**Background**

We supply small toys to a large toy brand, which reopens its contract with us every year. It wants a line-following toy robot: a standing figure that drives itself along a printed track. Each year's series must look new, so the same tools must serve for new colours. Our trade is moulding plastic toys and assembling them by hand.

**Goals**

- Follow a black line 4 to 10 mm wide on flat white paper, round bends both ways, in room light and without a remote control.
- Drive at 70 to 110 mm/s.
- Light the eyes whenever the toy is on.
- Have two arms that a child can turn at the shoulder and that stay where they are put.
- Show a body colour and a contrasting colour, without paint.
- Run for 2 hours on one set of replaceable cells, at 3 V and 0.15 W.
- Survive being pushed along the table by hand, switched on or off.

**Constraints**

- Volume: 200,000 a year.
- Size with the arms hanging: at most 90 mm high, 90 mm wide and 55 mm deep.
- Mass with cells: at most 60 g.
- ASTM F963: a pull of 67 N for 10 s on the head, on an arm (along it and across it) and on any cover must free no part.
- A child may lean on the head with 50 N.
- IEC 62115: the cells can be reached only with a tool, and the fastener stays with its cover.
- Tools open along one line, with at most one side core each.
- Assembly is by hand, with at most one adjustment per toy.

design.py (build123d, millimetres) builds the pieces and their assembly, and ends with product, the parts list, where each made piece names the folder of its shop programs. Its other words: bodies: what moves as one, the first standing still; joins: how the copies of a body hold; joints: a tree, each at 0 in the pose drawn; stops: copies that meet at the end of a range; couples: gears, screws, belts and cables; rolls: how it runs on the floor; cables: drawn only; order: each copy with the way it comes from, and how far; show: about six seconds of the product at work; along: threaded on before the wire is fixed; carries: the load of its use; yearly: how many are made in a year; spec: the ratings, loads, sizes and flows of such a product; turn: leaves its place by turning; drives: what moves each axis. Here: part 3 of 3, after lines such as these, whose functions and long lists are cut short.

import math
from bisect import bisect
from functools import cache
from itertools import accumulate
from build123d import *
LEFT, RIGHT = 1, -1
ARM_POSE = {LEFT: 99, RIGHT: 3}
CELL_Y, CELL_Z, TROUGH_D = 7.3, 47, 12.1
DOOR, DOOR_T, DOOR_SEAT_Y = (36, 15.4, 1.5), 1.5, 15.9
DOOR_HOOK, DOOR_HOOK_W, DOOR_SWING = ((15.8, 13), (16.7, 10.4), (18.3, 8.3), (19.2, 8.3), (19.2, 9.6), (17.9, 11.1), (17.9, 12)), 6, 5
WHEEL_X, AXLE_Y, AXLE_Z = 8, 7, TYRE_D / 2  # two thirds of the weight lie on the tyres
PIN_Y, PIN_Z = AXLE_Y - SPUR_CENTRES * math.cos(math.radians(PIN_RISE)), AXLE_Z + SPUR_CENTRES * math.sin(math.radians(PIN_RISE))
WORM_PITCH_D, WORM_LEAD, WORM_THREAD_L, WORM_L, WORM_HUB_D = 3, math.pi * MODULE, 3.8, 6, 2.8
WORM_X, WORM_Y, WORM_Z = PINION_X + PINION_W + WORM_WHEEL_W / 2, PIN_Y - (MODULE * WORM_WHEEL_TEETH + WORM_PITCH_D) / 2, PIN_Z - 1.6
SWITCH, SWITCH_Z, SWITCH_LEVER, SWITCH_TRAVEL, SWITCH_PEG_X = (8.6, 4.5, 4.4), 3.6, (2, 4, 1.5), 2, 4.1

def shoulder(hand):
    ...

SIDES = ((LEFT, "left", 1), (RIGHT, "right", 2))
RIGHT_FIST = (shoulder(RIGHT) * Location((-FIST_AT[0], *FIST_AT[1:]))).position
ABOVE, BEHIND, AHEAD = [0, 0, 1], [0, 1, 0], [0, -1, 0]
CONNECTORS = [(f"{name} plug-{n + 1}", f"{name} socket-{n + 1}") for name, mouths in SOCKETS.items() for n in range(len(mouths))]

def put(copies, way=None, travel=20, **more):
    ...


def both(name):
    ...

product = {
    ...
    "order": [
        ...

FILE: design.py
        *({"group": f"{side} axle", "steps": [put(f"Wheel-{n}"), put(f"Tyre-{n}", [hand, 0, 0], 8), put(f"Clutch-{n}", [-hand, 0, 0], 8), put(f"Axle-{n}", [hand, 0, 0], 14),
                                              put(f"Axle gear-{n}", [-hand, 0, 0], 6)]} for hand, side, n in SIDES),
        {"group": "gears", "steps": [put("Gear pin-1"), *(put(f"Reduction gear-{n}", [hand, 0, 0], 12) for hand, _, n in SIDES),
                                     *(put(f"@{side} axle", [0, AXLE_Y - PIN_Y, AXLE_Z - PIN_Z], 12) for _, side, _ in SIDES)]},
        put("@gears", ABOVE),  # lowered together in a fixture
        put("Drive housing-1", ABOVE),
        put(both("Housing screw"), ABOVE),
        *(step for hand, side, n in SIDES for step in (
            {"group": f"{side} motor", "steps": [put([f"Motor can-{n}", f"Motor shaft-{n}"]), put(f"Worm-{n}", [0, 0, -1], 8)]},
            put(f"@{side} motor", ABOVE, 16, lead=WORM_LEAD, at=[hand * WORM_X, WORM_Y, 0]))),  # only the worm turns as it goes in
        {"group": "main board", "steps": [put("Main board-1"), put(["Switch body-1", "Switch lever-1"], AHEAD, 8), put([socket for _, socket in CONNECTORS], AHEAD, 8)]},
        put("@main board", ABOVE, 30),
        {"put": ["Motor lid-1"], "path": [[0, 3.5, 0], [0, 0, 20]]},
        put("Lid screw-1", ABOVE),
        put("Sensor plug-1", ABOVE, 8),
        *(put(f"Motor plug-{n}", [hand, 0, 0], 8) for hand, _, n in SIDES),
        {"group": "back", "steps": [put("Rear shell-1"), put("Door nut-1", AHEAD), put([*both("Plus contact"), *both("Minus contact")], BEHIND, 24)]},  # the nut is staked first; then the leads are soldered to the tails
        put("@back", BEHIND, 40),
        put("Battery plug-1", ABOVE, 8),  # the front is open, so every plug and the trimmer lie free
        {"group": "head", "steps": [put("Head front-1"), put("Visor-1", AHEAD, 10), put(both("Eye LED"), BEHIND, 16), put("Head rear-1", BEHIND, 10), put("Head screw-1", BEHIND)]},  # the eyes come wired
        put("@head", AHEAD, 30),
        put("Eye plug-1", ABOVE, 8),  # then the trimmer is set over white paper
        *(step for hand, side, n in SIDES for step in (
            {"group": f"{side} arm", "steps": [put(f"{side.title()} arm front-1"), put(f"{side.title()} arm rear-1", list(Vector(BEHIND).rotate(Axis.X, -ARM_POSE[hand])), 8),
                                               put(f"Friction ring-{n}", [-hand, 0, 0], 8)]},
            put(f"@{side} arm", AHEAD, 45))),
        put("Front shell-1", AHEAD, 45),
        put([f"Body screw-{n}" for n in range(1, 5)], BEHIND, 28),
        put(["Cell-1", "Cell-3"], BEHIND),
        put(["Cell-2", "Cell-4"], BEHIND),
        {"put": ["Battery door-1"], "turn": {"at": [*DOOR_HOOK[5], CELL_Z], "axis": [0, 0, -1], "angle": DOOR_SWING}, "path": [[-1.5, 1.8, 0], [0, 20, 0]]},
        put("Door screw-1", BEHIND),
    ],
    "show": [
        {"move": {"left arm": -ARM_POSE[LEFT], "right arm": 185}, "seconds": 1.2},
        {"move": {"left arm": 0, "right arm": 0}, "seconds": 1},
        {"move": {"switch": SWITCH_TRAVEL}, "seconds": 0.4},
        {"light": True, "seconds": 0.4},
        {"move": {"roll": 270}, "seconds": 3, "steady": True},
    ],
    "carries": [{"on": ["Head front-1", "Head rear-1"], "newtons": 50}],  # a child leans on it
    "spec": {"size": [None, None, 80], "grams": 46, "volts": 3, "watts": 0.15, "run_hours": 2,
             # the 67 N pull of the toy standard ASTM F963, held for 10 s: on the head, on a fist along the arm and across it, and on the door's free end; a finger on the switch
             "loads": [{"on": "Head front-1", "newtons": 67, "way": ABOVE},
                       *({"on": "Right arm front-1", "newtons": 67, "way": list(way), "at": list(RIGHT_FIST)} for way in ((RIGHT_FIST - shoulder(RIGHT).position).normalized(), (-1, 0, 0))),
                       {"on": "Battery door-1", "newtons": 67, "way": BEHIND, "at": [1 - DOOR[0] / 2, 13, CELL_Z]},
                       {"on": "Switch lever-1", "newtons": 10, "way": ABOVE}]},
}
